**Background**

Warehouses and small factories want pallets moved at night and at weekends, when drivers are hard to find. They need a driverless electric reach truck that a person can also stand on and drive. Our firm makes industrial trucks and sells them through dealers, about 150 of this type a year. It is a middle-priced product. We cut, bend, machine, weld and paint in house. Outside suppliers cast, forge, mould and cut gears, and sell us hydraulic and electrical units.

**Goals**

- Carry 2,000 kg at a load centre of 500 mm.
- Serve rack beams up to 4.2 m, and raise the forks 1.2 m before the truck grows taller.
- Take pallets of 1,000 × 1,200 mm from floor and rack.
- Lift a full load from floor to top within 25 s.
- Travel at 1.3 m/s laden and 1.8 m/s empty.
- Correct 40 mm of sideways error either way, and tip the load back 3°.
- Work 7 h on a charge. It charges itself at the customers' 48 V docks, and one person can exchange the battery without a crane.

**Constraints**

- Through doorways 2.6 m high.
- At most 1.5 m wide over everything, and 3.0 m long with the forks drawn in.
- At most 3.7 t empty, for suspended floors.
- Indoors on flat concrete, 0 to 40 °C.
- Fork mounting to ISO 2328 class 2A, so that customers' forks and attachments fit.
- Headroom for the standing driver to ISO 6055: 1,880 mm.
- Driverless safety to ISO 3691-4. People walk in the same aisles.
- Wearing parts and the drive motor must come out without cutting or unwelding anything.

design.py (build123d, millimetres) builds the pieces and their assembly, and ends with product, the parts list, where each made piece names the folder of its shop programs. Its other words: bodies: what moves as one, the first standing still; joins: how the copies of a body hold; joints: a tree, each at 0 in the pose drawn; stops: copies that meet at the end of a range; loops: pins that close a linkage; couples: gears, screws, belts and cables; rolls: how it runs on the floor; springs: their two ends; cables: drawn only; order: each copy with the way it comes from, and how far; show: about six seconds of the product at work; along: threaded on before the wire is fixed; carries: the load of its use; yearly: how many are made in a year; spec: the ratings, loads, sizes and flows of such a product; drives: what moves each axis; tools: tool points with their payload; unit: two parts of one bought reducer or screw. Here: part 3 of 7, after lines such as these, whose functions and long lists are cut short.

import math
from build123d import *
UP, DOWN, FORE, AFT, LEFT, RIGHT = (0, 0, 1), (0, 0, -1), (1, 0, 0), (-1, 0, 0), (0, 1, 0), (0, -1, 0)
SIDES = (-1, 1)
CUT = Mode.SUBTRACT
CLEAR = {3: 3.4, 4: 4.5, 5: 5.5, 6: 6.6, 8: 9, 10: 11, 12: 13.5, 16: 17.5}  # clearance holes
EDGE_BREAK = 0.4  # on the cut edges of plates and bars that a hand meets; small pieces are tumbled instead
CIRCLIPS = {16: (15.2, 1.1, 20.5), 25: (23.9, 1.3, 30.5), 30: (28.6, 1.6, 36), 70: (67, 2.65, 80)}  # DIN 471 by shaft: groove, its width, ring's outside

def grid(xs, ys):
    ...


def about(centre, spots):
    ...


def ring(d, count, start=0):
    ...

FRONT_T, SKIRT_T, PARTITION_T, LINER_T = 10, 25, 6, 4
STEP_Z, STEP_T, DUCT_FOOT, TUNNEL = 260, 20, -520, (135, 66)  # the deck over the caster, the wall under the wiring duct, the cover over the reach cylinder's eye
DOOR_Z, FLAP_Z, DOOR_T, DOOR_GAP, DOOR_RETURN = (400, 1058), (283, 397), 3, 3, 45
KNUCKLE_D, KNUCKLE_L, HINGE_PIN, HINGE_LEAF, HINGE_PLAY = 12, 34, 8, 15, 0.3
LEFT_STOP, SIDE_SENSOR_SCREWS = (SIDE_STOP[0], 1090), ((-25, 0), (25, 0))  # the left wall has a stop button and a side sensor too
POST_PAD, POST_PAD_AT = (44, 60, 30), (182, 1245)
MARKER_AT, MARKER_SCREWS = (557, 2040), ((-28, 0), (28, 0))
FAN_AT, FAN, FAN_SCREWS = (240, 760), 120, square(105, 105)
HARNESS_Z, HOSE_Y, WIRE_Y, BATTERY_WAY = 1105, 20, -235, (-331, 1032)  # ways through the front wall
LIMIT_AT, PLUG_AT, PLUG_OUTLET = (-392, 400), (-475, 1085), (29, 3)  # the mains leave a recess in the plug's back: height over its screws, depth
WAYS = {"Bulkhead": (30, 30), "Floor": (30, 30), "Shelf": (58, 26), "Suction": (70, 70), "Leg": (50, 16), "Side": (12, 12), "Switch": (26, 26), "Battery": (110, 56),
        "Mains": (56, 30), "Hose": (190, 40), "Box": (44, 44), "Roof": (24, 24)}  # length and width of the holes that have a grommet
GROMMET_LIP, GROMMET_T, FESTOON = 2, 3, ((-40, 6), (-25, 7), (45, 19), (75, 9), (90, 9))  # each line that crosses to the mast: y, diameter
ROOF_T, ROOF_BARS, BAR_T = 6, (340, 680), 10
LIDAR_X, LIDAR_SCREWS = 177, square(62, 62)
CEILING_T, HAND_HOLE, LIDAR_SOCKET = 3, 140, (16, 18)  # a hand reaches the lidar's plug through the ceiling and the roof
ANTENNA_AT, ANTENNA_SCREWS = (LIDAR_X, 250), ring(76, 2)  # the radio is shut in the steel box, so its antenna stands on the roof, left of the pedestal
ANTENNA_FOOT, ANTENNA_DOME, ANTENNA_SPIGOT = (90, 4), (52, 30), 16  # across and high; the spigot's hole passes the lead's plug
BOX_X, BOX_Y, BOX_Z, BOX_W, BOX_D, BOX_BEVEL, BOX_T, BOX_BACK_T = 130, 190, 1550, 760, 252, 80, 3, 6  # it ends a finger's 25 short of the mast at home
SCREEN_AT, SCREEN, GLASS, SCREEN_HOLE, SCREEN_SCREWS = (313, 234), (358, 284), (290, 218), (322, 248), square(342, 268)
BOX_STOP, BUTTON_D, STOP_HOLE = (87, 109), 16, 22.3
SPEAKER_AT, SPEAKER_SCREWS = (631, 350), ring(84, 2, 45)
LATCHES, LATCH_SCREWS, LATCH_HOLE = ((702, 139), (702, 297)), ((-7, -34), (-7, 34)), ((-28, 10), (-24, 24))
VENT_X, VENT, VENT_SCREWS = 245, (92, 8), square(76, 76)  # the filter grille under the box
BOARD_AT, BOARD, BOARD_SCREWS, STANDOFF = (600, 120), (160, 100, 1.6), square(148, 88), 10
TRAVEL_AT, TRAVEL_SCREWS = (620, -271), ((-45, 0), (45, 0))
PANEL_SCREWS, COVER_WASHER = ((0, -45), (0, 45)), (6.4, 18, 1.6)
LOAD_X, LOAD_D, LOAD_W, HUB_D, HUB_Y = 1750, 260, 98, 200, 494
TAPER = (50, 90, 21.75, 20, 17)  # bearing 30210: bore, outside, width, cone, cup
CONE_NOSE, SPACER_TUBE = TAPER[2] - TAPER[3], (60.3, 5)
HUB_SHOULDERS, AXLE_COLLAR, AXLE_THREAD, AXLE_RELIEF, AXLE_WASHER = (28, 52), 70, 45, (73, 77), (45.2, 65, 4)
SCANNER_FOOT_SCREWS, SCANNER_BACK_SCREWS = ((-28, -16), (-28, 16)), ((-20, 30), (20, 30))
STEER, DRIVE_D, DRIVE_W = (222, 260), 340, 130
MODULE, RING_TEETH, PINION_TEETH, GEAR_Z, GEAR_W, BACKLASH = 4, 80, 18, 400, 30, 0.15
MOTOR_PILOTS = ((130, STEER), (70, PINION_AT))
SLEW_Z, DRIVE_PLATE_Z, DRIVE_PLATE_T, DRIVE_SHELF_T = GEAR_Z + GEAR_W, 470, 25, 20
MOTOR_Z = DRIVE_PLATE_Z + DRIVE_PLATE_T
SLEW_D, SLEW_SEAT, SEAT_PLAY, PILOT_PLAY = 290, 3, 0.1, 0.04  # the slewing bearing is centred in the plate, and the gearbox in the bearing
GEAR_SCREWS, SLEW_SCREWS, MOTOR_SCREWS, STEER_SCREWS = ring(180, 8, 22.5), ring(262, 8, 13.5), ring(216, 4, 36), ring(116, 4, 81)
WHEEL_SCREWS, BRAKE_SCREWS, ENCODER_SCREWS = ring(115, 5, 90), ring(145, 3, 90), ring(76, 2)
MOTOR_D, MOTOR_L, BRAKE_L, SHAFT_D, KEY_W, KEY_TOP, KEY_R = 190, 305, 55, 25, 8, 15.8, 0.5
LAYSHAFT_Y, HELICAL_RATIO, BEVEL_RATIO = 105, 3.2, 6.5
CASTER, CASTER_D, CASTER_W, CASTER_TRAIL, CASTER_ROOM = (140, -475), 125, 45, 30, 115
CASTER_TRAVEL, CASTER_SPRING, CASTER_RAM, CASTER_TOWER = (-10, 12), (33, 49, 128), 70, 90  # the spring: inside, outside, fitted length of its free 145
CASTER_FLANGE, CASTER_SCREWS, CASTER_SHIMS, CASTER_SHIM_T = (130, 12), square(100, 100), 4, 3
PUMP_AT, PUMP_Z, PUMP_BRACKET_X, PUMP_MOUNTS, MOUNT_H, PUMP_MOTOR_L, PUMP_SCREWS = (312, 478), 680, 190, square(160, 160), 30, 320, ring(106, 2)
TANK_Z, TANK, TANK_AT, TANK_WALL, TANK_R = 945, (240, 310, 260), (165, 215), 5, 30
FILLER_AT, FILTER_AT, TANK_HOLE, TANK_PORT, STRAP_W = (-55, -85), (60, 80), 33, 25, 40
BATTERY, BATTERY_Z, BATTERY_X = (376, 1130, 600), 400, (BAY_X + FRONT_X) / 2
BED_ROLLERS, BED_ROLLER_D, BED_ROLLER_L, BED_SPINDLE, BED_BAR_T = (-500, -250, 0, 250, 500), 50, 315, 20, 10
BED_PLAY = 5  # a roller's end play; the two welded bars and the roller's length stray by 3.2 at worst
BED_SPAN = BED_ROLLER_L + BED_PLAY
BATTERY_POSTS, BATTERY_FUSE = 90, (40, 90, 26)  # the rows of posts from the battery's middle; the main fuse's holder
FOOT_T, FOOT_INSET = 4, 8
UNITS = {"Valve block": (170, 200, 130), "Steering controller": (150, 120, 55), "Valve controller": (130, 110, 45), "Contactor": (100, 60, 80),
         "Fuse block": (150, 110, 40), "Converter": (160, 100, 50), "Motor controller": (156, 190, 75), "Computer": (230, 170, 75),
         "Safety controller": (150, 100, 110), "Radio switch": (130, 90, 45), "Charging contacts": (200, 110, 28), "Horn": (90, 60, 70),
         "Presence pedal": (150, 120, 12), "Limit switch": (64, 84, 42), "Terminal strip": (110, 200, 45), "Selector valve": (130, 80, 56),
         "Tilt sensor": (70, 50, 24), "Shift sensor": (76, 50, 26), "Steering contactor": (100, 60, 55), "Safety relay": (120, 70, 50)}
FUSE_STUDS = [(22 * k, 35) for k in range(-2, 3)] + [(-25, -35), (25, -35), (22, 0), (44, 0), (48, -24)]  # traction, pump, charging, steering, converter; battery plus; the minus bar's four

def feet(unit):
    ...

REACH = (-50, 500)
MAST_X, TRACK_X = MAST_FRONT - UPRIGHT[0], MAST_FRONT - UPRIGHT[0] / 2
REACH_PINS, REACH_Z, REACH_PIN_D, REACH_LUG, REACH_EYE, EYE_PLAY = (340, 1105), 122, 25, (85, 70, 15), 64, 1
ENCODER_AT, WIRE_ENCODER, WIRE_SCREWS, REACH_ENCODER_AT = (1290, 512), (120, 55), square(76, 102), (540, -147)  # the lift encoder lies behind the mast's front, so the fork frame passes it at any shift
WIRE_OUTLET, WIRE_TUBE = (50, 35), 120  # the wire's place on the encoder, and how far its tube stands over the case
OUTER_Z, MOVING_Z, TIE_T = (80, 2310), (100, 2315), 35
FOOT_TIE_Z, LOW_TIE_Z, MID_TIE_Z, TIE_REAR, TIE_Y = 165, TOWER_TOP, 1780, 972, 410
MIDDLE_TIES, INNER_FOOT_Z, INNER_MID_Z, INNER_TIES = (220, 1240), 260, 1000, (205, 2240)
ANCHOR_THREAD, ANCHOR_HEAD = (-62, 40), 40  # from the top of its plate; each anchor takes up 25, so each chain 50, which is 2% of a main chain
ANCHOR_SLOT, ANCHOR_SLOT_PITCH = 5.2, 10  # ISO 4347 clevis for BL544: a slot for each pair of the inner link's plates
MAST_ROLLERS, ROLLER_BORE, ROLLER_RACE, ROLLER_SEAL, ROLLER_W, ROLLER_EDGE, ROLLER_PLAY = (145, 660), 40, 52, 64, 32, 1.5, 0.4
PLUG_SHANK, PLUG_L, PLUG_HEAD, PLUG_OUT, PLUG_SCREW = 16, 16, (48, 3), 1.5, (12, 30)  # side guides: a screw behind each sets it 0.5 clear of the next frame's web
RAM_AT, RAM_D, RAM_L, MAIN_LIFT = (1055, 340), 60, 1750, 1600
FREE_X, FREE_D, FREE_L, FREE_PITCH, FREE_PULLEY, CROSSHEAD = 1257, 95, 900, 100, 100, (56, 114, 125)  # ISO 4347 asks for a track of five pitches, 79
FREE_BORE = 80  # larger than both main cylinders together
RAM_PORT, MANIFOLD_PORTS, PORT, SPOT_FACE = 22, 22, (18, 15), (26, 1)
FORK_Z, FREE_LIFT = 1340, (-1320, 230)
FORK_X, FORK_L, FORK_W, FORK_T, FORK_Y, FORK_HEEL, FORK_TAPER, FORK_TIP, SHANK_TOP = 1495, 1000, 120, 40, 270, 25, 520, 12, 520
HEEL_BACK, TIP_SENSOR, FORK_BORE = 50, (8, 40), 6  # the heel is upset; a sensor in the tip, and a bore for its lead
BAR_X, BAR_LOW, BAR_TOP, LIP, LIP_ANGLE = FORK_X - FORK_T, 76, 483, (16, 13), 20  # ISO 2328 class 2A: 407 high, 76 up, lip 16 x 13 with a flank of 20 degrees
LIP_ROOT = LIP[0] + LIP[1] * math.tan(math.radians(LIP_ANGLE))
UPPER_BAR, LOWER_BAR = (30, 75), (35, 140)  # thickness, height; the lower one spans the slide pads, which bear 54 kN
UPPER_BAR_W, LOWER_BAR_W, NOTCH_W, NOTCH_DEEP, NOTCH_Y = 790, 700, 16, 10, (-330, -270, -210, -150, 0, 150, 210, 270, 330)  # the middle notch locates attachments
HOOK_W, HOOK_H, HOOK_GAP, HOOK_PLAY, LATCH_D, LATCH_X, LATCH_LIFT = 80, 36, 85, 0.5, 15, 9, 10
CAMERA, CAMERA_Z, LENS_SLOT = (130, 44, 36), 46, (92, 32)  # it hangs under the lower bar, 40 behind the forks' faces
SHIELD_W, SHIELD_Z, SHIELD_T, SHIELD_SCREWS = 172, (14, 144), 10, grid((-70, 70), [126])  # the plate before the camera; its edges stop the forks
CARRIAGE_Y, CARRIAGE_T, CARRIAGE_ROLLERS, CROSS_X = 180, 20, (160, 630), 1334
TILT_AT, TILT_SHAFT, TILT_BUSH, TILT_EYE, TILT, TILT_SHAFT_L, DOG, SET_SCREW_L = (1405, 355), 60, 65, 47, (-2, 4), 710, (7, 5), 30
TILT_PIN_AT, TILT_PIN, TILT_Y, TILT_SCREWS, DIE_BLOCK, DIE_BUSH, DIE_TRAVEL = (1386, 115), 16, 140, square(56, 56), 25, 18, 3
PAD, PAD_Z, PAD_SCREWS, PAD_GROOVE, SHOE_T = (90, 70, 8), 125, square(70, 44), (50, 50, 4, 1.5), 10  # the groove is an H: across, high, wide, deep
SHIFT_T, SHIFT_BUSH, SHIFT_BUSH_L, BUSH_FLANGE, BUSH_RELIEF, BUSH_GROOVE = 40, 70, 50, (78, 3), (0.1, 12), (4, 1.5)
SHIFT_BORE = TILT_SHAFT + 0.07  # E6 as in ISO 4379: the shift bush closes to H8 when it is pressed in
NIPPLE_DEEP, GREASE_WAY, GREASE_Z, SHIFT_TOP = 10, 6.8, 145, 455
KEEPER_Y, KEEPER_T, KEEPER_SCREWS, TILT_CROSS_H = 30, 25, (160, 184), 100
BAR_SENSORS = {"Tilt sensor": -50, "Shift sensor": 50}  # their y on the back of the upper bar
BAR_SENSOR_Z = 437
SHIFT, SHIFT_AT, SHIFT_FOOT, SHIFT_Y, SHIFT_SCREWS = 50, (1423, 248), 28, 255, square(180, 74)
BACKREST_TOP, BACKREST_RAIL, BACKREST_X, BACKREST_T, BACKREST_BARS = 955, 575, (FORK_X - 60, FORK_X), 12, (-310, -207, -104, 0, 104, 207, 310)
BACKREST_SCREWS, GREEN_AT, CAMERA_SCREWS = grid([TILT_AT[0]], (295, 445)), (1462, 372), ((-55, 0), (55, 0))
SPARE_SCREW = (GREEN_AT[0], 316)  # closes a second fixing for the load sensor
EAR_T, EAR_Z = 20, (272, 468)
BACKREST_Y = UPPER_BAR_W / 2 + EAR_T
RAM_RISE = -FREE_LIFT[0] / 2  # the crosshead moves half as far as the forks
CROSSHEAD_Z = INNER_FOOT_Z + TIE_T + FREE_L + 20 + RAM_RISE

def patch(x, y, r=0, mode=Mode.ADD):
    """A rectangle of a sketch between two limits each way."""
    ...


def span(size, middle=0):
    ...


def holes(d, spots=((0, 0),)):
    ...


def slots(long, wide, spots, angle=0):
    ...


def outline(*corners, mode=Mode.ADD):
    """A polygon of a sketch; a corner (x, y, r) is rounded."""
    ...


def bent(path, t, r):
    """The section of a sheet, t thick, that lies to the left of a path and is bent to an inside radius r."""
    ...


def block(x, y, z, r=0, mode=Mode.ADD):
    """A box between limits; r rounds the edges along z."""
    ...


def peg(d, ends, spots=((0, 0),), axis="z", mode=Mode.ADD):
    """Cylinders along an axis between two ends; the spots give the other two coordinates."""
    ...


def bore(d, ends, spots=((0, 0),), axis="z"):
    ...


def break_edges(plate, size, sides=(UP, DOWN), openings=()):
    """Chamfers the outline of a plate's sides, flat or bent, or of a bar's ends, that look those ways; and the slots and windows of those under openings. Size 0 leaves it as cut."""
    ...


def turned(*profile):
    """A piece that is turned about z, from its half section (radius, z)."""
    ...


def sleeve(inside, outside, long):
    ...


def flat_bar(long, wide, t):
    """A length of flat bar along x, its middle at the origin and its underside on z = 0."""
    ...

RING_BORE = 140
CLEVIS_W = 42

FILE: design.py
def make_shift_side():
    (x, z), under, back = TILT_AT, BAR_X - LOWER_BAR[0], BAR_X - UPPER_BAR[0]
    low, high = BAR_LOW + LOWER_BAR[1], BAR_TOP - UPPER_BAR[1]
    with BuildPart() as plate:
        with BuildSketch():
            outline((1395, 110, 10), (under, 110), (under, low), (BAR_X - 2, low), (BAR_X - 2, high), (back, high), (back, SHIFT_TOP), (1385, SHIFT_TOP, 10), (x - TILT_EYE, z + 22, 40), (x - TILT_EYE, z - 22, 40), (1395, 250, 60))
            holes(SHIFT_BUSH, [TILT_AT])
            holes(8, [(under + 1, low - 1), (back + 1, high + 1)])  # room for the bars' edges
        extrude(amount=SHIFT_T)
        bore(GREASE_WAY, (z, SHIFT_TOP), [(x, SHIFT_T / 2)], "y")
        bore(8, (SHIFT_TOP - NIPPLE_DEEP, SHIFT_TOP), [(x, SHIFT_T / 2)], "y")
    return plate.part


BUSH_MIDDLE, BUSH_CLIP = BUSH_FLANGE[1] + SHIFT_T / 2, BUSH_FLANGE[1] + SHIFT_T


def make_shift_bush():  # its bore is relieved toward both ends, so that it follows the shaft's bending
    r, out, (flange, t), (ease, run), (wide, deep) = SHIFT_BORE / 2, SHIFT_BUSH / 2 + 0.02, BUSH_FLANGE, BUSH_RELIEF, BUSH_GROOVE
    (groove, clip, _), (a, b), end = CIRCLIPS[SHIFT_BUSH], span(wide, BUSH_MIDDLE), SHIFT_BUSH_L
    with BuildPart() as bush:
        add(turned((r + ease, 0), (flange / 2, 0), (flange / 2, t), (out, t), (out, BUSH_CLIP), (groove / 2, BUSH_CLIP), (groove / 2, BUSH_CLIP + clip), (out, BUSH_CLIP + clip), (out, end - 1), (out - 1, end),
                   (r + ease, end), (r, end - run), (r, b), (r + deep, b), (r + deep, a), (r, a), (r, run)))
        bore(wide - 1, (r, out + 1), [(0, BUSH_MIDDLE)], "x")
    return bush.part


def make_backrest_ear():
    with BuildPart() as plate:
        with BuildSketch():
            (x, z), (low, high) = TILT_AT, EAR_Z
            outline((x - 25, low, 15), (BAR_X - 20, low, 15), (BAR_X - 1, z - 30, 20), (BAR_X - 1, high), (x - 25, high, 15), (x - 43, z + 25, 30), (x - 43, z - 25, 30))
            holes(TILT_SHAFT + 3, [TILT_AT])
            holes(16, BACKREST_SCREWS)
        extrude(amount=EAR_T)
    return plate.part


def bar_section(t, high):
    """A fork bar's front face lies on x = 0 of the sketch, and the top of its lip on y = 0."""
    outline((0, 0), (0, -high), (t, -high), (t, -LIP[1]), (LIP_ROOT, -LIP[1]), (LIP[0], 0))


def make_upper_bar():
    t = UPPER_BAR[0]
    with BuildPart() as bar:
        with BuildSketch(Plane.YZ):
            bar_section(*UPPER_BAR)
        extrude(amount=UPPER_BAR_W / 2, both=True)
        for y in NOTCH_Y:
            block(span(NOTCH_W, y), (0, t), (-NOTCH_DEEP, 0), mode=CUT)
        for unit, y in BAR_SENSORS.items():
            bore(6, (t - 12, t), about((y, BAR_SENSOR_Z - BAR_TOP), feet(unit)), "y")
    return bar.part


GREASE_Y = TILT_Y + PAD_GROOVE[0] / 2


def make_lower_bar(edge=EDGE_BREAK):
    t, high = LOWER_BAR
    with BuildPart() as bar:
        with BuildSketch(Plane.YZ):
            bar_section(*LOWER_BAR)
        extrude(amount=LOWER_BAR_W / 2, both=True)
        block(span(HOOK_GAP), (0, t), (-LIP[1], 0), mode=CUT)  # with the camera's shield off, the forks' lower hooks pass here
        bore(10, (0, t), [(y, BAR_LOW - z) for y, z in SHIELD_SCREWS], "y")
        bore(CLEAR[12], (0, t), grid(span(2 * KEEPER_Y), [BAR_LOW - z for z in KEEPER_SCREWS]), "y")
        nipples = grid(span(2 * GREASE_Y), [t / 2])  # each feeds the groove of a slide pad
        bore(8, (-high, NIPPLE_DEEP - high), nipples)
        bore(GREASE_WAY, (-high, BAR_LOW - GREASE_Z + 4), nipples)
        bore(4, (t / 2, t), grid(span(2 * GREASE_Y), [BAR_LOW - GREASE_Z]), "y")
        break_edges(bar, edge, (FORE, AFT))
    return bar.part


def make_camera_shield():  # lies 30 behind the forks' faces, and takes what a load bulges
    with BuildPart() as plate:
        with BuildSketch():
            patch(span(SHIELD_W), SHIELD_Z, 8)
            slots(*LENS_SLOT, [(0, CAMERA_Z)])
            holes(5, about((0, CAMERA_Z), CAMERA_SCREWS))
            holes(CLEAR[10], SHIELD_SCREWS)
        extrude(amount=SHIELD_T)
    return plate.part


def make_backrest_side(edge=EDGE_BREAK):
    with BuildPart() as plate:
        with BuildSketch():
            rear = TILT_AT[0] - 22
            outline((rear, EAR_Z[0], 15), (BAR_X - 15, EAR_Z[0], 15), (FORK_X, 340, 20), (FORK_X, BACKREST_TOP), (BACKREST_X[0], BACKREST_TOP), (BACKREST_X[0], 560, 40), (rear, EAR_Z[1], 20))
            holes(CLEAR[16], BACKREST_SCREWS)
            holes(4, about(GREEN_AT, ((-18, 0), (18, 0))))
            holes(8, [SPARE_SCREW])
        extrude(amount=BACKREST_T)
        break_edges(plate, edge)
    return plate.part


def make_backrest_rail():
    return flat_bar(2 * BACKREST_Y, BACKREST_X[1] - BACKREST_X[0], BACKREST_T)


def make_backrest_bar():
    return flat_bar(BACKREST_TOP - BACKREST_RAIL - 2 * BACKREST_T, 40, 8)


# ======== Bought parts, modelled by their outsides

CAP_HEADS = {3: (5.5, 2.5), 4: (7, 3), 5: (8.5, 4), 6: (10, 5), 8: (13, 6), 10: (16, 8), 12: (18, 10), 16: (24, 14)}  # across, key
BUTTON_HEADS = {3: (5.7, 1.65, 2), 4: (7.6, 2.2, 2.5), 6: (10.5, 3.3, 4)}  # across, high, key


def screw_size(name):
    return [int(v) for v in name.rpartition("M")[2].split("x")]


def make_screw(name):
    d, long = screw_size(name)
    if name.startswith("Button"):
        across, high, key = BUTTON_HEADS[d]
        head = (across / 2, 0), (across / 2, 0.15 * high), (0.4 * across, 0.7 * high), (0.25 * across, high), (0, high)
    else:
        (across, key), high = CAP_HEADS[d], d
        head = (across / 2, 0), (across / 2, 0.9 * high), (across / 2 - 0.1 * high, high), (0, high)
    with BuildPart() as screw:
        add(turned((0, -long), (d / 2 - 0.4, -long), (d / 2, 0.4 - long), (d / 2, 0), *head))
        with BuildSketch(Plane.XY.offset(high)):
            RegularPolygon(key / 2, 6, major_radius=False)
        extrude(amount=-0.55 * high, mode=CUT)
    return screw.part


def make_set_screw():
    with BuildPart() as screw:
        peg(10, (DOG[1] - SET_SCREW_L, 0))
        peg(DOG[0], (-SET_SCREW_L, 0))
        with BuildSketch():
            RegularPolygon(2.5, 6, major_radius=False)
        extrude(amount=-5, mode=CUT)
    return screw.part


def make_plug_screw():
    d, long = PLUG_SCREW
    with BuildPart() as screw:
        add(turned((0, -long), (d / 2 - 0.6, -long), (d / 2, 0.6 - long), (d / 2, 0), (0, 0)))
        with BuildSketch():
            RegularPolygon(3, 6, major_radius=False)
        extrude(amount=-8, mode=CUT)
    return screw.part


def make_grease_nipple():
    with BuildPart() as nipple:
        add(turned((0, -5.5), (4, -5.5), (4, 3), (2.2, 5), (2.2, 6), (3.25, 7.5), (2, 10.5), (0, 10.5)))
        add(nut(6, 9, 3))
    return nipple.part


TIP_Z = FORK_T - FORK_TIP / 2
FORK_BORE_ENDS = ((FORK_L - TIP_SENSOR[1], 0, TIP_Z), (-FORK_T, 0, FORK_T / 2))


def make_fork():
    """The shank's front face is x = 0 and the blade's underside z = 0."""
    slope = math.tan(math.radians(LIP_ANGLE))
    with BuildPart() as fork:
        with BuildSketch(Plane.XZ):
            outline((-FORK_T, SHANK_TOP), (-FORK_T, 0, HEEL_BACK), (FORK_L - FORK_TAPER, 0), (FORK_L, FORK_T - FORK_TIP), (FORK_L, FORK_T), (0, FORK_T, FORK_HEEL), (0, SHANK_TOP))
        extrude(amount=FORK_W / 2, both=True)
        with BuildSketch(Plane.XZ):  # the hooks, which grip the bars' lips
            for z, up, high in ((BAR_TOP, 1, HOOK_H), (BAR_LOW - 2, -1, 25)):
                jaw, deep = LIP[0] + HOOK_PLAY, LIP[1] - 1
                outline(*[(-FORK_T - u, z + up * v) for u, v in ((0, 0), (0, high), (20, high), (32, high - 12), (32, -deep), (jaw + deep * slope, -deep), (jaw, 0))])
        extrude(amount=HOOK_W / 2, both=True)
        bore(LATCH_D, (BAR_TOP, BAR_TOP + HOOK_H), [(-FORK_T - LATCH_X, 0)])
        bore(TIP_SENSOR[0], (FORK_L - TIP_SENSOR[1] - 4, FORK_L), [(0, TIP_Z)], "x")
        tip, heel = map(Vector, FORK_BORE_ENDS)
        add(Solid.make_cylinder(FORK_BORE / 2, (heel - tip).length, Plane(tip, z_dir=heel - tip)), mode=CUT)
    return fork.part


def make_tip_sensor():
    d, long = TIP_SENSOR
    return turned((0, -long), (d / 2, -long), (d / 2, -1), (0, -1))


def make_post_pad():
    with BuildPart() as pad:
        block(span(POST_PAD[0]), span(POST_PAD[1]), (0, POST_PAD[2]), 12)
    return pad.part


def nut(thread, flats, high):
    with BuildPart() as piece:
        with BuildSketch():
            RegularPolygon(flats / 2, 6, major_radius=False, rotation=30)
            holes(thread)
        extrude(amount=high)
    return piece.part


def circlip(shaft):  # without its eyes
    groove, wide, outside = CIRCLIPS[shaft]
    t = wide - 0.1
    with BuildPart() as clip:
        add(sleeve(groove, outside, t))
        block((0, outside), span(1), (0, t), mode=CUT)
    return clip.part


def make_hub_seal():
    """Its lip is drawn as moulded, smaller than the collar that it runs on."""
    shaft, case = AXLE_COLLAR / 2, TAPER[1] / 2
    return turned((shaft + 1, 0), (case, 0), (case, 5), (case - 2, 5), (case - 2, 2), (shaft + 3, 2), (shaft + 3, 5), (shaft + 0.5, 5), (shaft - 0.7, 3.5))


def make_axle_nut():
    with BuildPart() as piece:
        add(sleeve(AXLE_THREAD, 65, 10))
        with PolarLocations(32.5, 4):
            Box(5, 6, 24, mode=CUT)
    return piece.part


def make_hinge_leaf():
    with BuildPart() as leaf:
        peg(KNUCKLE_D, (0, KNUCKLE_L))
        block((0, HINGE_LEAF), (KNUCKLE_D / 2 - 3, KNUCKLE_D / 2), (0, KNUCKLE_L))
        bore(HINGE_PIN, (0, KNUCKLE_L))
    return leaf.part


def make_hinge_pin():
    r = HINGE_PIN / 2
    return turned((0, -2 * KNUCKLE_L), (r - 0.05, -2 * KNUCKLE_L), (r - 0.05, -14), (r + 0.02, -13), (r + 0.02, 0), (5.5, 0), (5.5, 2), (4.5, 3), (0, 3))


def make_standoff():
    with BuildPart() as post:
        add(nut(3, 5.5, STANDOFF))
        peg(3, (-BOX_BACK_T, 3))
    return post.part


def make_bearing_cup():
    """Its back lies on z = 0."""
    return turned((37, 0), (TAPER[1] / 2, 0), (TAPER[1] / 2, TAPER[4]), (41.8, TAPER[4]))


def make_bearing_cone():
    return turned((TAPER[0] / 2, CONE_NOSE), (37.45, CONE_NOSE), (41.75, TAPER[4]), (34, TAPER[4] + 1), (34, TAPER[2]), (TAPER[0] / 2, TAPER[2]))


def make_load_tyre():
    inside = (HUB_D - 0.08) / 2  # drawn with its steel band stretched on the hub; as sold the band is 0.3 smaller than the hub
    return turned((inside, 0), (LOAD_D / 2, 0, 7), (LOAD_D / 2, LOAD_W, 7), (inside, LOAD_W))


def make_roller_race():
    return sleeve(ROLLER_BORE, ROLLER_RACE, ROLLER_W)


def roller(track):
    """The outer ring of a guide roller, with its rolling elements and sunk seals."""
    r, race, seal = (track - ROLLER_PLAY) / 2, ROLLER_RACE / 2 + 0.02, ROLLER_SEAL / 2
    return turned((race, 1), (seal, 1), (seal, 0), (r, 0, ROLLER_EDGE), (r, ROLLER_W, ROLLER_EDGE), (seal, ROLLER_W), (seal, ROLLER_W - 1), (race, ROLLER_W - 1))


ANCHOR_TOP = ANCHOR_THREAD[1] + ANCHOR_HEAD


def make_chain_anchor():
    with BuildPart() as anchor:
        peg(16, ANCHOR_THREAD)
        block(span(22), span(30), (ANCHOR_THREAD[1], ANCHOR_TOP), 3)
        for y in span(ANCHOR_SLOT_PITCH):
            block(span(22), span(ANCHOR_SLOT, y), (ANCHOR_TOP - 22, ANCHOR_TOP), mode=CUT)
        peg(6, span(30), [(0, ANCHOR_TOP - 9)], "y")
    return anchor.part


def barrel(outside, inside, rod, long, base, room):
    """A cylinder's tube along z, with its base, its room for piston and stroke, and its gland."""
    return turned((0, 0), (outside / 2 - 2, 0), (outside / 2, 2), (outside / 2, long - 2), (outside / 2 - 2, long), (rod / 2 + 0.05, long), (rod / 2 + 0.05, base + room), (inside / 2, base + room), (inside / 2, base), (0, base))


def piston_rod(inside, rod, piston, end):
    return turned((0, piston[0]), (inside / 2 - 0.05, piston[0]), (inside / 2 - 0.05, piston[1]), (rod / 2, piston[1]), (rod / 2, end), (0, end))


RAM_FOOT = FOOT_TIE_Z + TIE_T
RAM_TOP = MOVING_Z[1] - RAM_FOOT


def make_main_barrel():
    with BuildPart() as tube:
        add(barrel(RAM_D, 50, 40, RAM_L, 40, 50 + MAIN_LIFT))
        peg(26, (20, 42), [(0, RAM_PORT)], "y")
        bore(12, (0, 26))
    return tube.part


def make_main_rod():
    with BuildPart() as rod:
        add(piston_rod(50, 40, (40, 90), RAM_TOP))
        bore(12, (RAM_TOP - 26, RAM_TOP))
    return rod.part


FREE_FOOT = INNER_FOOT_Z + TIE_T
FREE_TOP = CROSSHEAD_Z - FREE_FOOT


def make_free_barrel():
    with BuildPart() as tube:
        add(barrel(FREE_D, FREE_BORE, 50, FREE_L, 35, 40 + (FREE_LIFT[1] - FREE_LIFT[0]) / 2))
        bore(12, (0, 26))
    return tube.part


def make_free_rod():
    with BuildPart() as rod:
        add(piston_rod(FREE_BORE, 50, (35 + RAM_RISE, 75 + RAM_RISE), FREE_TOP))
        peg(20, (FREE_TOP, FREE_TOP + 24))
    return rod.part


REACH_PORTS = (55, 655)


def make_reach_barrel():
    """Along z from its rear pin. The rear port faces +x; the front one lies to the side, clear of the mast's foot."""
    with BuildPart() as tube:
        add(Pos(0, 0, 27) * barrel(60, 50, 30, 652, 15, 40 + REACH[1] - REACH[0]))
        peg(50, span(REACH_EYE), axis="y")
        block(span(30), span(40), (0, 30))
        peg(24, (26, 42), [(0, REACH_PORTS[0])], "x")
        peg(24, (-42, -26), [(0, REACH_PORTS[1])], "y")
        bore(REACH_PIN_D + 0.1, span(REACH_EYE), axis="y")
    return tube.part


def make_reach_rod():
    pin, out = REACH_PINS[1] - REACH_PINS[0], 47 - REACH[0]
    with BuildPart() as rod:
        add(piston_rod(50, 30, (out, out + 30), pin - 15))
        peg(50, span(REACH_EYE), [(0, pin)], "y")
        bore(REACH_PIN_D + 0.1, span(REACH_EYE), [(0, pin)], "y")
    return rod.part


def make_tilt_barrel():
    """Its flange's face is z = 0."""
    with BuildPart() as tube:
        block(span(72), span(72), (-20, 0), 6)
        bore(50, (-20, 0))
        add(Pos(0, 0, -88) * barrel(60, 50, 30, 88, 10, 46))
        bore(8, (-20, 0), TILT_SCREWS)
    return tube.part


def make_tilt_rod():
    pin = TILT_PIN_AT[0] - CROSS_X
    with BuildPart() as rod:
        add(piston_rod(50, 30, (-68.5, -50.5), 20))
        block(span(30), span(CLEVIS_W), (18, pin))
        peg(30, span(CLEVIS_W), [(0, pin)], "y")
        block(span(30), span(CARRIAGE_T + 0.6), (pin - 27, pin + 15), mode=CUT)
        bore(TILT_PIN + 0.05, span(CLEVIS_W), [(0, pin)], "y")
    return rod.part


def make_shift_barrel():
    """Along x, on a foot whose underside is z = 0."""
    with BuildPart() as tube:
        block(span(200), span(94), (0, 10), 6)
        peg(55, span(220), [(0, SHIFT_FOOT)], "x")
        bore(45, span(30 + 2 * SHIFT), [(0, SHIFT_FOOT)], "x")
        bore(25.1, span(220), [(0, SHIFT_FOOT)], "x")
        bore(CLEAR[10], (0, 10), SHIFT_SCREWS)
    return tube.part


def make_shift_rod():
    """Its ends only push on the shift sides, so that no side load reaches it."""
    with BuildPart() as rod:
        peg(25, span(2 * SHIFT_Y), [(0, SHIFT_FOOT)], "x")
        peg(44.9, span(30), [(0, SHIFT_FOOT)], "x")
    return rod.part

# The gearbox's pieces have their origin on the floor, under the steering axis.
AXLE_Z, HELICAL_Z = DRIVE_D / 2, (354, 368)


def make_gearbox_case():
    with BuildPart() as case:
        peg(240, (346, 376))
        peg(174, (346, 376), [(0, LAYSHAFT_Y)])
        peg(212, (376, GEAR_Z))
        peg(RING_BORE - PILOT_PLAY, (GEAR_Z, SLEW_Z + 15))  # centres the ring gear and the slewing bearing
        peg(200, (70, 150), [(0, AXLE_Z)], "y")
        peg(110, (24, 70), [(0, AXLE_Z)], "y")
        block(span(130), (70, 140), (AXLE_Z, 346), 20)
        bore(54, (HELICAL_Z[0] - 0.05, HELICAL_Z[1] + 0.05))
        bore(162, (352, 370), [(0, LAYSHAFT_Y)])
        bore(40.6, (HELICAL_Z[1], SLEW_Z + 15))  # the input pinion rides on the motor's shaft, and only a seal touches it here
        bore(30.1, (240, 352), [(0, LAYSHAFT_Y)])
        bore(176, (76, 122), [(0, AXLE_Z)], "y")
        bore(60.1, (24, 142), [(0, AXLE_Z)], "y")
        bore(10, (378, GEAR_Z), GEAR_SCREWS)
    return case.part


def keyed_shaft(ends, mode=Mode.ADD, play=0):
    peg(SHAFT_D + play, ends, mode=mode)
    block((0, KEY_TOP - KEY_R + play), span(KEY_W - 0.04 + play), ends, mode=mode)


def make_gearbox_input():
    with BuildPart() as pinion:
        peg(50, HELICAL_Z)
        peg(40, (HELICAL_Z[1], 440))
        keyed_shaft((405, 440), CUT, 0.04)
    return pinion.part


def make_gearbox_layshaft():
    with BuildPart() as shaft:
        peg(159, HELICAL_Z, [(0, LAYSHAFT_Y)])
        peg(30, (260, HELICAL_Z[0]), [(0, LAYSHAFT_Y)])
        peg(26, (228, 260), [(0, LAYSHAFT_Y)])
    return shaft.part


def make_gearbox_output():
    with BuildPart() as shaft:
        for d, ends in ((70, (-16, 0)), (150, (0, 22)), (60, (22, 141.9)), (170, (78, 91.5))):
            peg(d, ends, [(0, AXLE_Z)], "y")
        bore(12, (0, 22), about((0, AXLE_Z), WHEEL_SCREWS), "y")
    return shaft.part


def make_drive_rim():
    w = DRIVE_W / 2
    with BuildPart() as rim:
        add(turned((35.05, 0), (35.05, 20), (112, 20, 10), (120, w), (135, w), (135, 20), (140, 20), (140, -20), (135, -20), (135, -w), (120, -w), (112, 0, 10)))
        bore(CLEAR[12], (0, 20), WHEEL_SCREWS)
    return rim.part


def make_drive_tyre():
    w = DRIVE_W / 2
    return turned((135, -w), (DRIVE_D / 2, -w, 10), (DRIVE_D / 2, w, 10), (135, w), (135, 20), (140, 20), (140, -20), (135, -20))


def make_slew_inner():
    with BuildPart() as piece:
        add(turned((70, 0), (104, 0), (104, 12), (110, 19), (104, 26), (104, 35), (70, 35)))
        bore(CLEAR[10], (0, 35), GEAR_SCREWS)
        bore(17.5, (23, 35), GEAR_SCREWS)
    return piece.part


SLEW_H = DRIVE_PLATE_Z + SLEW_SEAT - SLEW_Z


def make_slew_outer():
    top, r = SLEW_H, SLEW_D / 2
    with BuildPart() as piece:
        add(turned((104.05, 3), (r, 3), (r, top - 0.5), (r - 0.5, top), (104.05, top), (104.05, 26.02), (110.06, 19), (104.05, 11.98)))
        bore(10, (top - 26, top), SLEW_SCREWS)
    return piece.part


PUMP_PORT = 102
MOTOR_CAP, PHASES, STUD_REACH, STUD_DOWN = 75, (-28, 0, 28), 110, 135


def make_motor_cap():
    """The vented end shield, on top of the motor's shell."""
    with BuildPart() as cap:
        peg(MOTOR_D + 10, (0, MOTOR_CAP))
        bore(MOTOR_D - 24, (0, MOTOR_CAP - 22))
        bore(SHAFT_D + 0.1, (0, MOTOR_CAP))
        with Locations((0, 0, 32)):
            with PolarLocations(MOTOR_D / 2, 20):
                Box(30, 14, 36, mode=CUT)
        bore(6, (MOTOR_CAP - 20, MOTOR_CAP), BRAKE_SCREWS)
    return cap.part


def motor_shell(long):
    peg(MOTOR_D, (15, long - MOTOR_CAP))
    peg(12, (-STUD_REACH, 14 - MOTOR_D / 2), [(x, long - STUD_DOWN) for x in PHASES], "y")  # the three phases' studs


def make_traction_motor():
    with BuildPart() as motor:
        peg(MOTOR_PILOTS[0][0] - PILOT_PLAY, (-6, 0))
        peg(240, (0, 15))
        motor_shell(MOTOR_L)
        bore(112, (30, MOTOR_L))
        bore(SHAFT_D + 0.1, (-6, 30))
        bore(CLEAR[10], (0, 15), MOTOR_SCREWS)
    return motor.part


def make_traction_rotor():
    with BuildPart() as rotor:
        keyed_shaft((407 - MOTOR_Z, 440 - MOTOR_Z))
        peg(SHAFT_D, (440 - MOTOR_Z, MOTOR_L + BRAKE_L + 20))
        peg(110.6, (45, MOTOR_L - MOTOR_CAP - 10))
        peg(36, (30.05, MOTOR_L - 22.05))
        keyed_shaft((MOTOR_L + 1, MOTOR_L + 26))
    return rotor.part


def make_brake():
    with BuildPart() as brake:
        peg(165, (10.1, BRAKE_L))
        peg(13, (0, 10.1), BRAKE_SCREWS)
        bore(44, (0, BRAKE_L))
        bore(CLEAR[6], (0, BRAKE_L), BRAKE_SCREWS)
        bore(4, (BRAKE_L - 10, BRAKE_L), ENCODER_SCREWS)
    return brake.part


def make_brake_disc():
    with BuildPart() as disc:
        peg(125, (0.05, 10.05))
        peg(42, (1, 26))
        keyed_shaft((0, 26), CUT, 0.04)
    return disc.part


def make_motor_encoder():
    with BuildPart() as encoder:
        block(span(90), span(24), (0, 4), 8)
        peg(58, (0, 34))
        bore(SHAFT_D + 1, (0, 24))
        bore(CLEAR[4], (0, 4), ENCODER_SCREWS)
    return encoder.part


def make_steering_motor():
    with BuildPart() as motor:
        peg(69.9, (-DRIVE_PLATE_T - 10, 0))
        peg(134, (0, 12))
        peg(90, (12, 110))
        peg(100, (110, 290))
        for z in (125, 140, 250, 265):
            add(Pos(0, 0, z) * sleeve(94, 102, 7), mode=CUT)
        peg(60, (290, 315))
        bore(35.1, (-DRIVE_PLATE_T - 10, 30))
        bore(42, (10, 20))
        bore(CLEAR[8], (0, 12), STEER_SCREWS)
    return motor.part


def make_steering_shaft():
    top = SLEW_Z + 2 - MOTOR_Z
    with BuildPart() as shaft:
        peg(35, (top, 29.9))
        peg(41, (10.05, 19.95))
        keyed_shaft((top - GEAR_W - 3, top), play=-0.04)
        bore(8, (top - GEAR_W - 3, top - 10))
    return shaft.part


def make_pump_motor():
    with BuildPart() as motor:
        block(span(200), span(200), (0, 15), 20)
        motor_shell(PUMP_MOTOR_L)
        bore(CLEAR[8], (0, 15), PUMP_MOUNTS)
        bore(10, (0, 20), PUMP_SCREWS)
        bore(50, (0, 8))
    return motor.part


def make_gear_pump():
    with BuildPart() as pump:
        peg(49.9, (0, 6))
        block(span(128), span(40), (-15, 0), 19)
        block(span(84), span(96), (-125, 0), 22)
        peg(30, (-58, 0), [(0, -PUMP_PORT)], "y")
        peg(38, (-52, 0), [(0, -PUMP_PORT)], "x")
        bore(CLEAR[10], (-15, 0), PUMP_SCREWS)
    return pump.part


def make_rubber_mount():
    with BuildPart() as mount:
        peg(40, (0, MOUNT_H))
        peg(8, (-8, 0))
        bore(8, (MOUNT_H - 13, MOUNT_H))
    return mount.part


def grommet(hole, wall, inside):
    """The wall's upper face is z = 0; the lower lip is a cone that pushes through."""
    r = hole / 2
    return turned((inside / 2, GROMMET_LIP), (r + 3, GROMMET_LIP), (r + 3, 0), (r, 0), (r, -wall), (r + 1, -wall), (r - 1, -wall - 3), (inside / 2, -wall - 3))


def make_grommet(name, wall):
    """For one of the ways. That of the festoon is split, and grips each line in a bore of its own."""
    long, wide = WAYS[name]
    if long == wide:
        return grommet(wide, wall, wide - 2 * GROMMET_T)
    with BuildPart() as piece:
        for more, low, high in ((6, 0, GROMMET_LIP), (0, -wall, 0), (2, -wall - 2, -wall)):
            with BuildSketch(Plane.XY.offset(low)):
                SlotOverall(long + more, wide + more)
                if name == "Hose":
                    for y, d in FESTOON:
                        holes(d, [(y - HOSE_Y, 0)])
                else:
                    slots(long - 2 * GROMMET_T, wide - 2 * GROMMET_T, [(0, 0)])
            extrude(amount=high - low)
    return piece.part


def make_filler_cap():
    return turned((0, -12), (TANK_PORT / 2, -12), (TANK_PORT / 2, 0), (20, 0), (20, 22), (28, 22), (28, 44, 5), (0, 44))


def make_return_filter():
    with BuildPart() as head:
        add(turned((0, 20 - TANK[2]), (TANK_PORT / 2, 20 - TANK[2]), (TANK_PORT / 2, 0), (32, 0), (32, 40), (38, 40), (38, 49, 6), (0, 50)))
        peg(24, (20, 50), [(0, 24)], "x")
        peg(32, (20, 50), [(0, 24)], "y")
    return head.part


# The caster's pieces have their origin on the floor, under its swivel axis.
CASTER_TOP, CASTER_CROWN, CASTER_SEAT = STEP_Z - STEP_T - CASTER_SHIMS * CASTER_SHIM_T, 163, 175  # top of its flange, top of its fork, foot of its spring
CASTER_HEAD, CASTER_RACE, CASTER_COLLAR = CASTER_SEAT + CASTER_SPRING[2], 12, (78, 10)


def make_caster_plate():
    """The flange, and the tower that guides the ram and holds the spring's top."""
    (droop, bump), (size, t), (collar, high) = CASTER_TRAVEL, CASTER_FLANGE, CASTER_COLLAR
    with BuildPart() as plate:
        block(span(size), span(size), (CASTER_TOP - t, CASTER_TOP), 12)
        peg(CASTER_TOWER, (CASTER_CROWN + CASTER_RACE + bump, CASTER_HEAD + bump + 13))
        chamfer(plate.edges().group_by(Axis.Z)[-1], 3)
        bore(CASTER_RAM + 0.1, (CASTER_CROWN, CASTER_HEAD))
        bore(collar + 1, (CASTER_HEAD - high + droop, CASTER_HEAD + bump + 3))
        peg(CASTER_SPRING[1], (CASTER_HEAD, CASTER_HEAD + bump + 3))
        bore(12, (CASTER_TOP - t, CASTER_TOP), CASTER_SCREWS)
    return plate.part


def make_caster_ram():
    """Slides in the tower, and carries the swivel bearing."""
    with BuildPart() as ram:
        peg(70, (CASTER_CROWN - 18, CASTER_CROWN - 12))
        peg(50, (CASTER_CROWN - 12, CASTER_CROWN))
        peg(106, (CASTER_CROWN, CASTER_CROWN + CASTER_RACE))
        peg(CASTER_RAM, (CASTER_CROWN, CASTER_HEAD))
        peg(CASTER_COLLAR[0], (CASTER_HEAD - CASTER_COLLAR[1], CASTER_HEAD))
        bore(CASTER_SPRING[1] + 5, (CASTER_SEAT, CASTER_HEAD))
    return ram.part


def make_caster_fork():
    with BuildPart() as fork:
        peg(110, (CASTER_CROWN - 28, CASTER_CROWN - 0.02))
        with BuildSketch(Plane.XZ):
            outline((-52, CASTER_CROWN - 26), (-CASTER_TRAIL - 28, 36, 22), (-CASTER_TRAIL + 28, 36, 22), (48, CASTER_CROWN - 26))
        extrude(amount=11, both=True)
        bore(50.1, (CASTER_CROWN - 12, CASTER_CROWN))
        bore(70.1, (CASTER_CROWN - 18.05, CASTER_CROWN - 11.95))
        bore(25.1, span(30), [(-CASTER_TRAIL, CASTER_D / 2)], "y")
    return fork.part


def make_caster_wheels():
    r, out = CASTER_D / 2, 14 + CASTER_W
    half = (12.5, 11.2), (26, 11.2), (26, 14), (r, 14, 6), (r, out, 6), (42, out), (38, out - 8), (0, out - 8)
    return turned(*[(p[0], -p[1], *p[2:]) for p in reversed(half)], *half)


def make_battery_tray():
    with BuildPart() as tray:
        block(span(BATTERY[0]), span(BATTERY[1]), (0, BATTERY[2]), 8)
        block(span(BATTERY[0] - 12), span(BATTERY[1] - 12), (8, BATTERY[2]), mode=CUT)
        bore(26, span(BATTERY[1]), [(x, BATTERY[2] - 24) for x in (-110, 110)], "y")
    return tray.part


CELL_TOP, CELL_POST, CELL_ROWS = BATTERY[2] - 45, (34, 24), [(k - 5.5) * 92 for k in range(12)]
PLUS_POST, POST_THREAD, FUSE_SEAT = (BATTERY_POSTS, CELL_ROWS[-1]), (CELL_TOP + CELL_POST[1], CELL_TOP + 2), 10


def make_battery_cells():
    top, rows = CELL_TOP, CELL_ROWS
    with BuildPart() as cells:
        block(span(BATTERY[0] - 12), span(BATTERY[1] - 12), (8, top))
        peg(CELL_POST[0], (top, top + CELL_POST[1]), grid(span(2 * BATTERY_POSTS), rows))
        for k, y in enumerate(rows[:-1]):
            for x in span(2 * BATTERY_POSTS):
                block(span(24, x + (50 if k % 2 else -50)), (y - 10, y + 102), (top, top + 14))
        bore(10, POST_THREAD[::-1], [PLUS_POST])
    return cells.part


def make_battery_fuse():
    """Its holder is bolted on the plus post, at the origin, with the screw's head sunk; the lead leaves toward -y."""
    wide, long, high = BATTERY_FUSE
    with BuildPart() as holder:
        block(span(wide), (wide / 2 - long, wide / 2), (0, high), 6)
        bore(CLEAR[10], (0, high))
        bore(18, (FUSE_SEAT, high))
    return holder.part


def make_bed_roller():  # the shell with its bearings
    with BuildPart() as shell:
        peg(BED_ROLLER_D, span(BED_ROLLER_L))
        bore(BED_SPINDLE + 0.04, span(BED_SPAN))
    return shell.part


def make_bed_spindle():  # it lies on the whole width of both bars, wherever the roller floats
    with BuildPart() as spindle:
        peg(BED_SPINDLE, span(BED_SPAN + 2 * BED_BAR_T + 2 * BED_PLAY))
    return spindle.part


def make_battery_plug():
    with BuildPart() as plug:
        block(span(70), (-60, 50), (0, 35), 6)
        block(span(54), (-95, -60), (4, 31), 6)
        bore(CLEAR[6], (0, 35), [(-15, 0), (15, 0)])
        block(span(WAYS["Mains"][0] + 6), span(WAYS["Mains"][1] + 6, PLUG_OUTLET[0]), (0, PLUG_OUTLET[1]), 6, CUT)
    return plug.part


def make_unit(name):
    """A boxed unit on its feet, with its fins, studs, coils or sockets."""
    long, wide, high = UNITS[name]
    body = long - 4 * FOOT_INSET
    with BuildPart() as unit:
        block(span(long), span(wide), (0, FOOT_T), 4)
        bore(CLEAR[6], (0, FOOT_T), feet(name))
        if name == "Valve block":
            block(span(body), span(wide), (FOOT_T, 75), 4)
            peg(36, (75, high), grid((-35, 35), (-60, 0, 60)))
        elif name in ("Computer", "Converter"):
            block(span(body), span(wide), (FOOT_T, high), 5)
            for x in range(12 - body // 2, body // 2 - 8, 14):
                block(span(8, x), span(wide), (high - 12, high), mode=CUT)
        elif name.endswith("controller") or name == "Radio switch":
            block(span(body), span(wide), (FOOT_T, high - 12), 8)
            block(span(46), span(22, wide / 2 - 22), (high - 12, high), 4)
            peg(12, (high - 12, high), [(k * body / 5.5, 20 - wide / 2) for k in range(-2, 3)])
        elif name in ("Contactor", "Steering contactor", "Fuse block"):
            block(span(body), span(wide), (FOOT_T, high - 14), 5)
            peg(10, (high - 14, high), FUSE_STUDS if name == "Fuse block" else grid(span(2 * body / 3), [0]))
        elif name == "Charging contacts":
            block(span(body), span(wide), (FOOT_T, high - 6), 5)
            for s in SIDES:
                block(span(body - 20), span(30, 26 * s), (high - 6, high), 3)
        elif name == "Terminal strip":
            block(span(body), span(wide), (FOOT_T, high))
            for y in range(20 - wide // 2, wide // 2, 20):
                block(span(body), span(2, y), (high - 8, high), mode=CUT)
        elif name == "Horn":
            block(span(30), span(8), (FOOT_T, 20))
            peg(60, span(30), [(0, high - 30)], "y")
        else:
            block(span(body), span(wide), (FOOT_T, high), 6)
    return unit.part


def make_fan():
    with BuildPart() as fan:
        block(span(FAN), span(FAN), (0, 38), 6)
        bore(FAN - 6, (0, 38))
        peg(46, (0, 36))
        block(span(FAN - 2), span(6), (0, 4))
        with Locations((0, 0, 21)):
            with PolarLocations(36, 7):
                Box(36, 30, 2, rotation=(40, 0, 0))
        bore(4, (0, 38), FAN_SCREWS)
    return fan.part


def make_box_vent():
    size, t = VENT
    with BuildPart() as grille:
        with BuildSketch():
            RectangleRounded(size, size, 6)
            slots(60, 5, grid([0], range(-25, 26, 10)))
            holes(CLEAR[4], VENT_SCREWS)
        extrude(amount=t)
    return grille.part


def make_wire_encoder():
    """The wire leaves toward +y; the plug points to -x."""
    size, deep = WIRE_ENCODER
    with BuildPart() as case:
        block(span(size), span(size), (0, deep), 6)
        block(span(size - 30), span(size - 30), (deep - 2, deep), 14, CUT)
        peg(42, (deep - 2, deep + 3))
        block((size / 2 - 34, size / 2), (size / 2 - 16, size / 2 + 20), span(24, WIRE_OUTLET[1]))
        peg(16, (size / 2 + 20, size / 2 + WIRE_TUBE), [WIRE_OUTLET], "y")
        peg(20, (-size / 2 - 85, -size / 2), [(20, 30)], "x")
        bore(CLEAR[6], (0, deep), WIRE_SCREWS)
    return case.part


def make_encoder_face():
    size, deep = WIRE_ENCODER
    with BuildPart() as face:
        block(span(size - 30), span(size - 30), (deep - 2, deep), 14)
        bore(42, (0, deep))
    return face.part


def make_scanner_base():
    with BuildPart() as base:
        block((0, 62), span(60), (8, 48), 5)
        bore(4, (0, 8), SCANNER_BACK_SCREWS, "x")
    return base.part


def make_scanner_head():
    return Pos(31, 0, 0) * turned((0, 48), (23, 48), (30, 94), (30, 104, 3), (0, 104))


def make_lidar():
    with BuildPart() as lidar:
        block(span(76), span(76), (0, 4), 6)
        add(turned((0, 4), (36, 4), (36, 22), (33, 24), (36, 58), (37, 60), (37, 72, 5), (0, 72)))
        bore(CLEAR[4], (0, 4), LIDAR_SCREWS)
        peg(LIDAR_SOCKET[0], (-LIDAR_SOCKET[1], 0))  # M12 socket, which stands through the pedestal's top
    return lidar.part


def make_antenna():
    """Its foot seals on the roof, at z = 0; the lead leaves through the spigot."""
    (foot, t), (dome, high), r = ANTENNA_FOOT, ANTENNA_DOME, ANTENNA_SPIGOT / 2
    with BuildPart() as antenna:
        add(turned((0, -2 * ROOF_T), (r - 1, -2 * ROOF_T), (r, 1 - 2 * ROOF_T), (r, 0), (foot / 2, 0), (foot / 2, t, 1), (dome / 2, t), (dome / 2 - 2, high, 10), (0, high)))
        bore(CLEAR[4], (0, t), ANTENNA_SCREWS)
    return antenna.part


def make_marker_lamp():
    with BuildPart() as lamp:
        block(span(90), span(48), (0, 22), 8)
        fillet(lamp.edges().group_by(Axis.Z)[-1], 6)
        bore(CLEAR[5], (0, 22), MARKER_SCREWS)
        bore(9.5, (12, 22), MARKER_SCREWS)
    return lamp.part


def lamp_head():
    return turned((0, -36), (24, -36, 10), (42, 8), (45, 8), (45, 24), (39, 24), (0, 28))


def make_spot_lamp():
    """Throws a blue spot on the floor behind the truck."""
    with BuildPart() as lamp:
        block((-58, 14), span(36), (0, 4), 5)
        block((-56, -36), span(24), (4, 20))
        add(Pos(-52, 0, 52) * Rot(0, -105, 0) * lamp_head())
        bore(CLEAR[6], (0, 4))
    return lamp.part


def make_work_lamp():
    """Hangs on its stirrup, whose back is x = 0."""
    with BuildPart() as lamp:
        with BuildSketch(Plane.XZ):
            bent([(0, 14), (0, -34), (-36, -62)], 4, 4)
        extrude(amount=16, both=True)
        add(Pos(-56, 0, -78) * Rot(0, 115, 0) * lamp_head())
        bore(CLEAR[8], (0, 4), axis="x")
    return lamp.part


def make_side_sensor():
    with BuildPart() as sensor:
        block(span(58), span(32), (0, 3), 3)
        block(span(40), span(20), (-30, 6), 3)
        bore(CLEAR[3], (0, 3), SIDE_SENSOR_SCREWS)
    return sensor.part


def make_fork_sensor():
    with BuildPart() as sensor:
        block(span(54), span(46), (0, 22), 4)
        bore(CLEAR[4], (0, 22), [(-18, 0), (18, 0)])
    return sensor.part


def make_pallet_camera():
    wide, high, deep = CAMERA
    with BuildPart() as camera:
        block(span(wide), span(high), (0, deep), 10)
        bore(18, (deep - 2, deep), [(-28, 0), (0, 0), (28, 0)])
        bore(CLEAR[5], (0, deep), CAMERA_SCREWS)
    return camera.part


def make_stop_body():
    return turned((0, -13), (11, -13), (11, 0), (14.75, 0), (14.75, 11, 1.2), (9.15, 11), (9.15, 5), (0, 5))


def make_stop_head():
    return turned((0, 10), (9.1, 10), (9.1, 20), (20, 20, 1.5), (20, 39, 9.5), (0, 39))


def make_stop_contacts():
    with BuildPart() as contacts:
        block(span(29.5), span(29.5), (-19, -13), 2)
        for s in SIDES:
            block(span(9.7, 5 * s), span(38), (-47, -19))
    return contacts.part


def make_key_switch():
    with BuildPart() as switch:
        add(turned((0, -40), (11, -40), (11, 0), (14.75, 0), (14.75, 14, 2), (0, 14)))
        block(span(22), span(2.5), (14, 44))
    return switch.part


def make_push_button():
    r = BUTTON_D / 2
    return turned((0, -30), (r, -30), (r, 0), (12, 0), (12, 6, 1), (9.5, 6), (9.5, 9, 2), (0, 9))


def make_touchscreen():
    with BuildPart() as screen:
        block(span(SCREEN[0]), span(SCREEN[1]), (0, 10), 6)
        block(span(SCREEN_HOLE[0] - 2), span(SCREEN_HOLE[1] - 2), (-48, 0), 3)
        block(span(GLASS[0] + 3), span(GLASS[1] + 3), (8, 10), mode=CUT)
        bore(4, (0, 8.5), SCREEN_SCREWS)
    return screen.part


def make_screen_glass():
    with BuildPart() as glass:
        block(span(GLASS[0]), span(GLASS[1]), (8, 9.5))
    return glass.part


def make_speaker():
    with BuildPart() as speaker:
        add(turned((35, 0), (47, 0), (47, 8), (38, 8), (22, 26), (22, 40), (0, 40), (0, 16), (12, 16)))
        bore(4, (0, 8), SPEAKER_SCREWS)
    return speaker.part


def make_latch_housing():
    with BuildPart() as housing:
        block((-32, 16), span(86), (0, 5), 4)
        block(span(20), (-66, -40), (0, 5), 9)  # its lock
        block(span(2.5), span(9, -55), (2, 5), mode=CUT)
        peg(16, (-6, 0))
        bore(8.1, (-6, 5))
        bore(CLEAR[3], (0, 5), LATCH_SCREWS)
    return housing.part


def make_latch_cam():
    behind = -DOOR_T - BOX_T
    with BuildPart() as cam:
        peg(8, (behind - 3, 6))
        peg(16, (5.05, 9))
        block(span(8), span(30), (9, 20), 3)
        block((-7, 26), span(14), (behind - 3, behind - 0.4), 3)
    return cam.part


def make_bolt_body():
    with BuildPart() as body:
        add(nut(6.1, 14, 12))
        peg(12, (-FRONT_T, 0))
        bore(6.1, (-FRONT_T, 0))
        bore(9, (-8, 5))
    return body.part


def make_bolt_pin():
    return turned((0, -22), (3, -22), (3, -8), (4.4, -8), (4.4, -4), (3, -4), (3, 12.05), (8, 12.05), (8, 24), (13, 26), (13, 36, 4), (0, 36))


def make_fork_latch():
    r = LATCH_D / 2 + 0.02
    return turned((4.05, -10), (r - 0.5, -10), (r, -9), (r, 0), (8.5, 0), (8.5, 14), (4.05, 14))


def make_fork_latch_pin():
    r, top, tip = LATCH_D / 2 - 0.05, -10 - LATCH_LIFT, 1 - HOOK_H - NOTCH_DEEP
    return turned((0, tip), (r - 1, tip), (r, tip + 1), (r, top), (4, top), (4, 14.05), (6, 14.05), (6, 20), (8.5, 20), (8.5, 30, 3), (0, 30))


def make_lever_module():
    with BuildPart() as module:
        block(span(80), span(180), (0, 10), 10)
        for y in (-63, -21, 21, 63):
            add(Pos(0, y, 6) * Rot(0, 50, 0) * turned((0, 0), (4, 0), (4, 26), (10, 32), (10, 58, 6), (0, 58)))
        bore(4, (0, 9), PANEL_SCREWS)
    return module.part


def make_travel_lever():
    with BuildPart() as lever:
        block(span(110), span(56), (0, 12), 10)
        add(Pos(0, 0, 8) * Rot(0, 50, 0) * turned((0, 0), (5, 0), (5, 26), (14, 34), (14, 62, 8), (0, 62)))
        bore(4, (0, 9), TRAVEL_SCREWS)
    return lever.part


def make_display():
    with BuildPart() as display:
        with BuildSketch(Plane.XZ):
            outline((-40, 0), (40, 0), (40, 36, 5), (-40, 12, 4))
        extrude(amount=62, both=True)
        bore(4, (0, 10), PANEL_SCREWS)
    return display.part


def make_wheel_sensor():
    with BuildPart() as sensor:
        peg(106, (0, 10))
        peg(20, (10, 24))
        peg(28, (18, 24))
        bore(4, (0, 9), PANEL_SCREWS)
    return sensor.part


def make_hand_wheel():
    with BuildPart() as wheel:
        add(turned((10.05, 10.1), (26, 10.1), (26, 16), (64, 20), (66, 14, 4), (82, 14, 6), (82, 32, 6), (66, 32, 4), (64, 27), (0, 30), (0, 24.1), (14.05, 24.1), (14.05, 17.9), (10.05, 17.9)))
        bore(30, (0, 40), ring(92, 4, 45))
        add(Pos(0, 70, 30) * turned((0, 0), (8, 0), (8, 6), (16, 12), (16, 26, 8), (0, 26)))
    return wheel.part


# ======== Places

def facing(way, at, x=FORE):
    """A piece whose z looks that way."""
    return Location(Plane(at, x_dir=x, z_dir=way))


def side(y, t, x=0, z=0):
    """A plate that is sketched in side view and fills y to y + t."""
    return facing(RIGHT, (x, y + t, z))


def both(y, t, x=0, z=0):
    return [side(-y - t, t, x, z), side(y, t, x, z)]


def across(x, y=0, z=0):
    """A plate that is sketched in end view, its rear face at x."""
    return facing(FORE, (x, y, z), LEFT)


def outward(x, y, z):
    return [facing((0, s, 0), (x, s * y, z)) for s in SIDES]


def on(places, spots=((0, 0),), z=0, behind=False):
    """Spots on one place or several, z along its axis; from behind, they look the other way."""
    return [p * Pos(u, v, z) * Rot(180 * behind, 0, 0) for p in (places if isinstance(places, list) else [places]) for u, v in spots]


def uprights(y, z):
    return [Pos(TRACK_X, s * y, z) * Rot(0, 0, 90 + 90 * s) for s in SIDES]


def clips(pins, grip):
    return [p * Rot(turn, 0, 0) * Pos(0, 0, grip / 2 + 0.05) for p in pins for turn in (180, 0)]
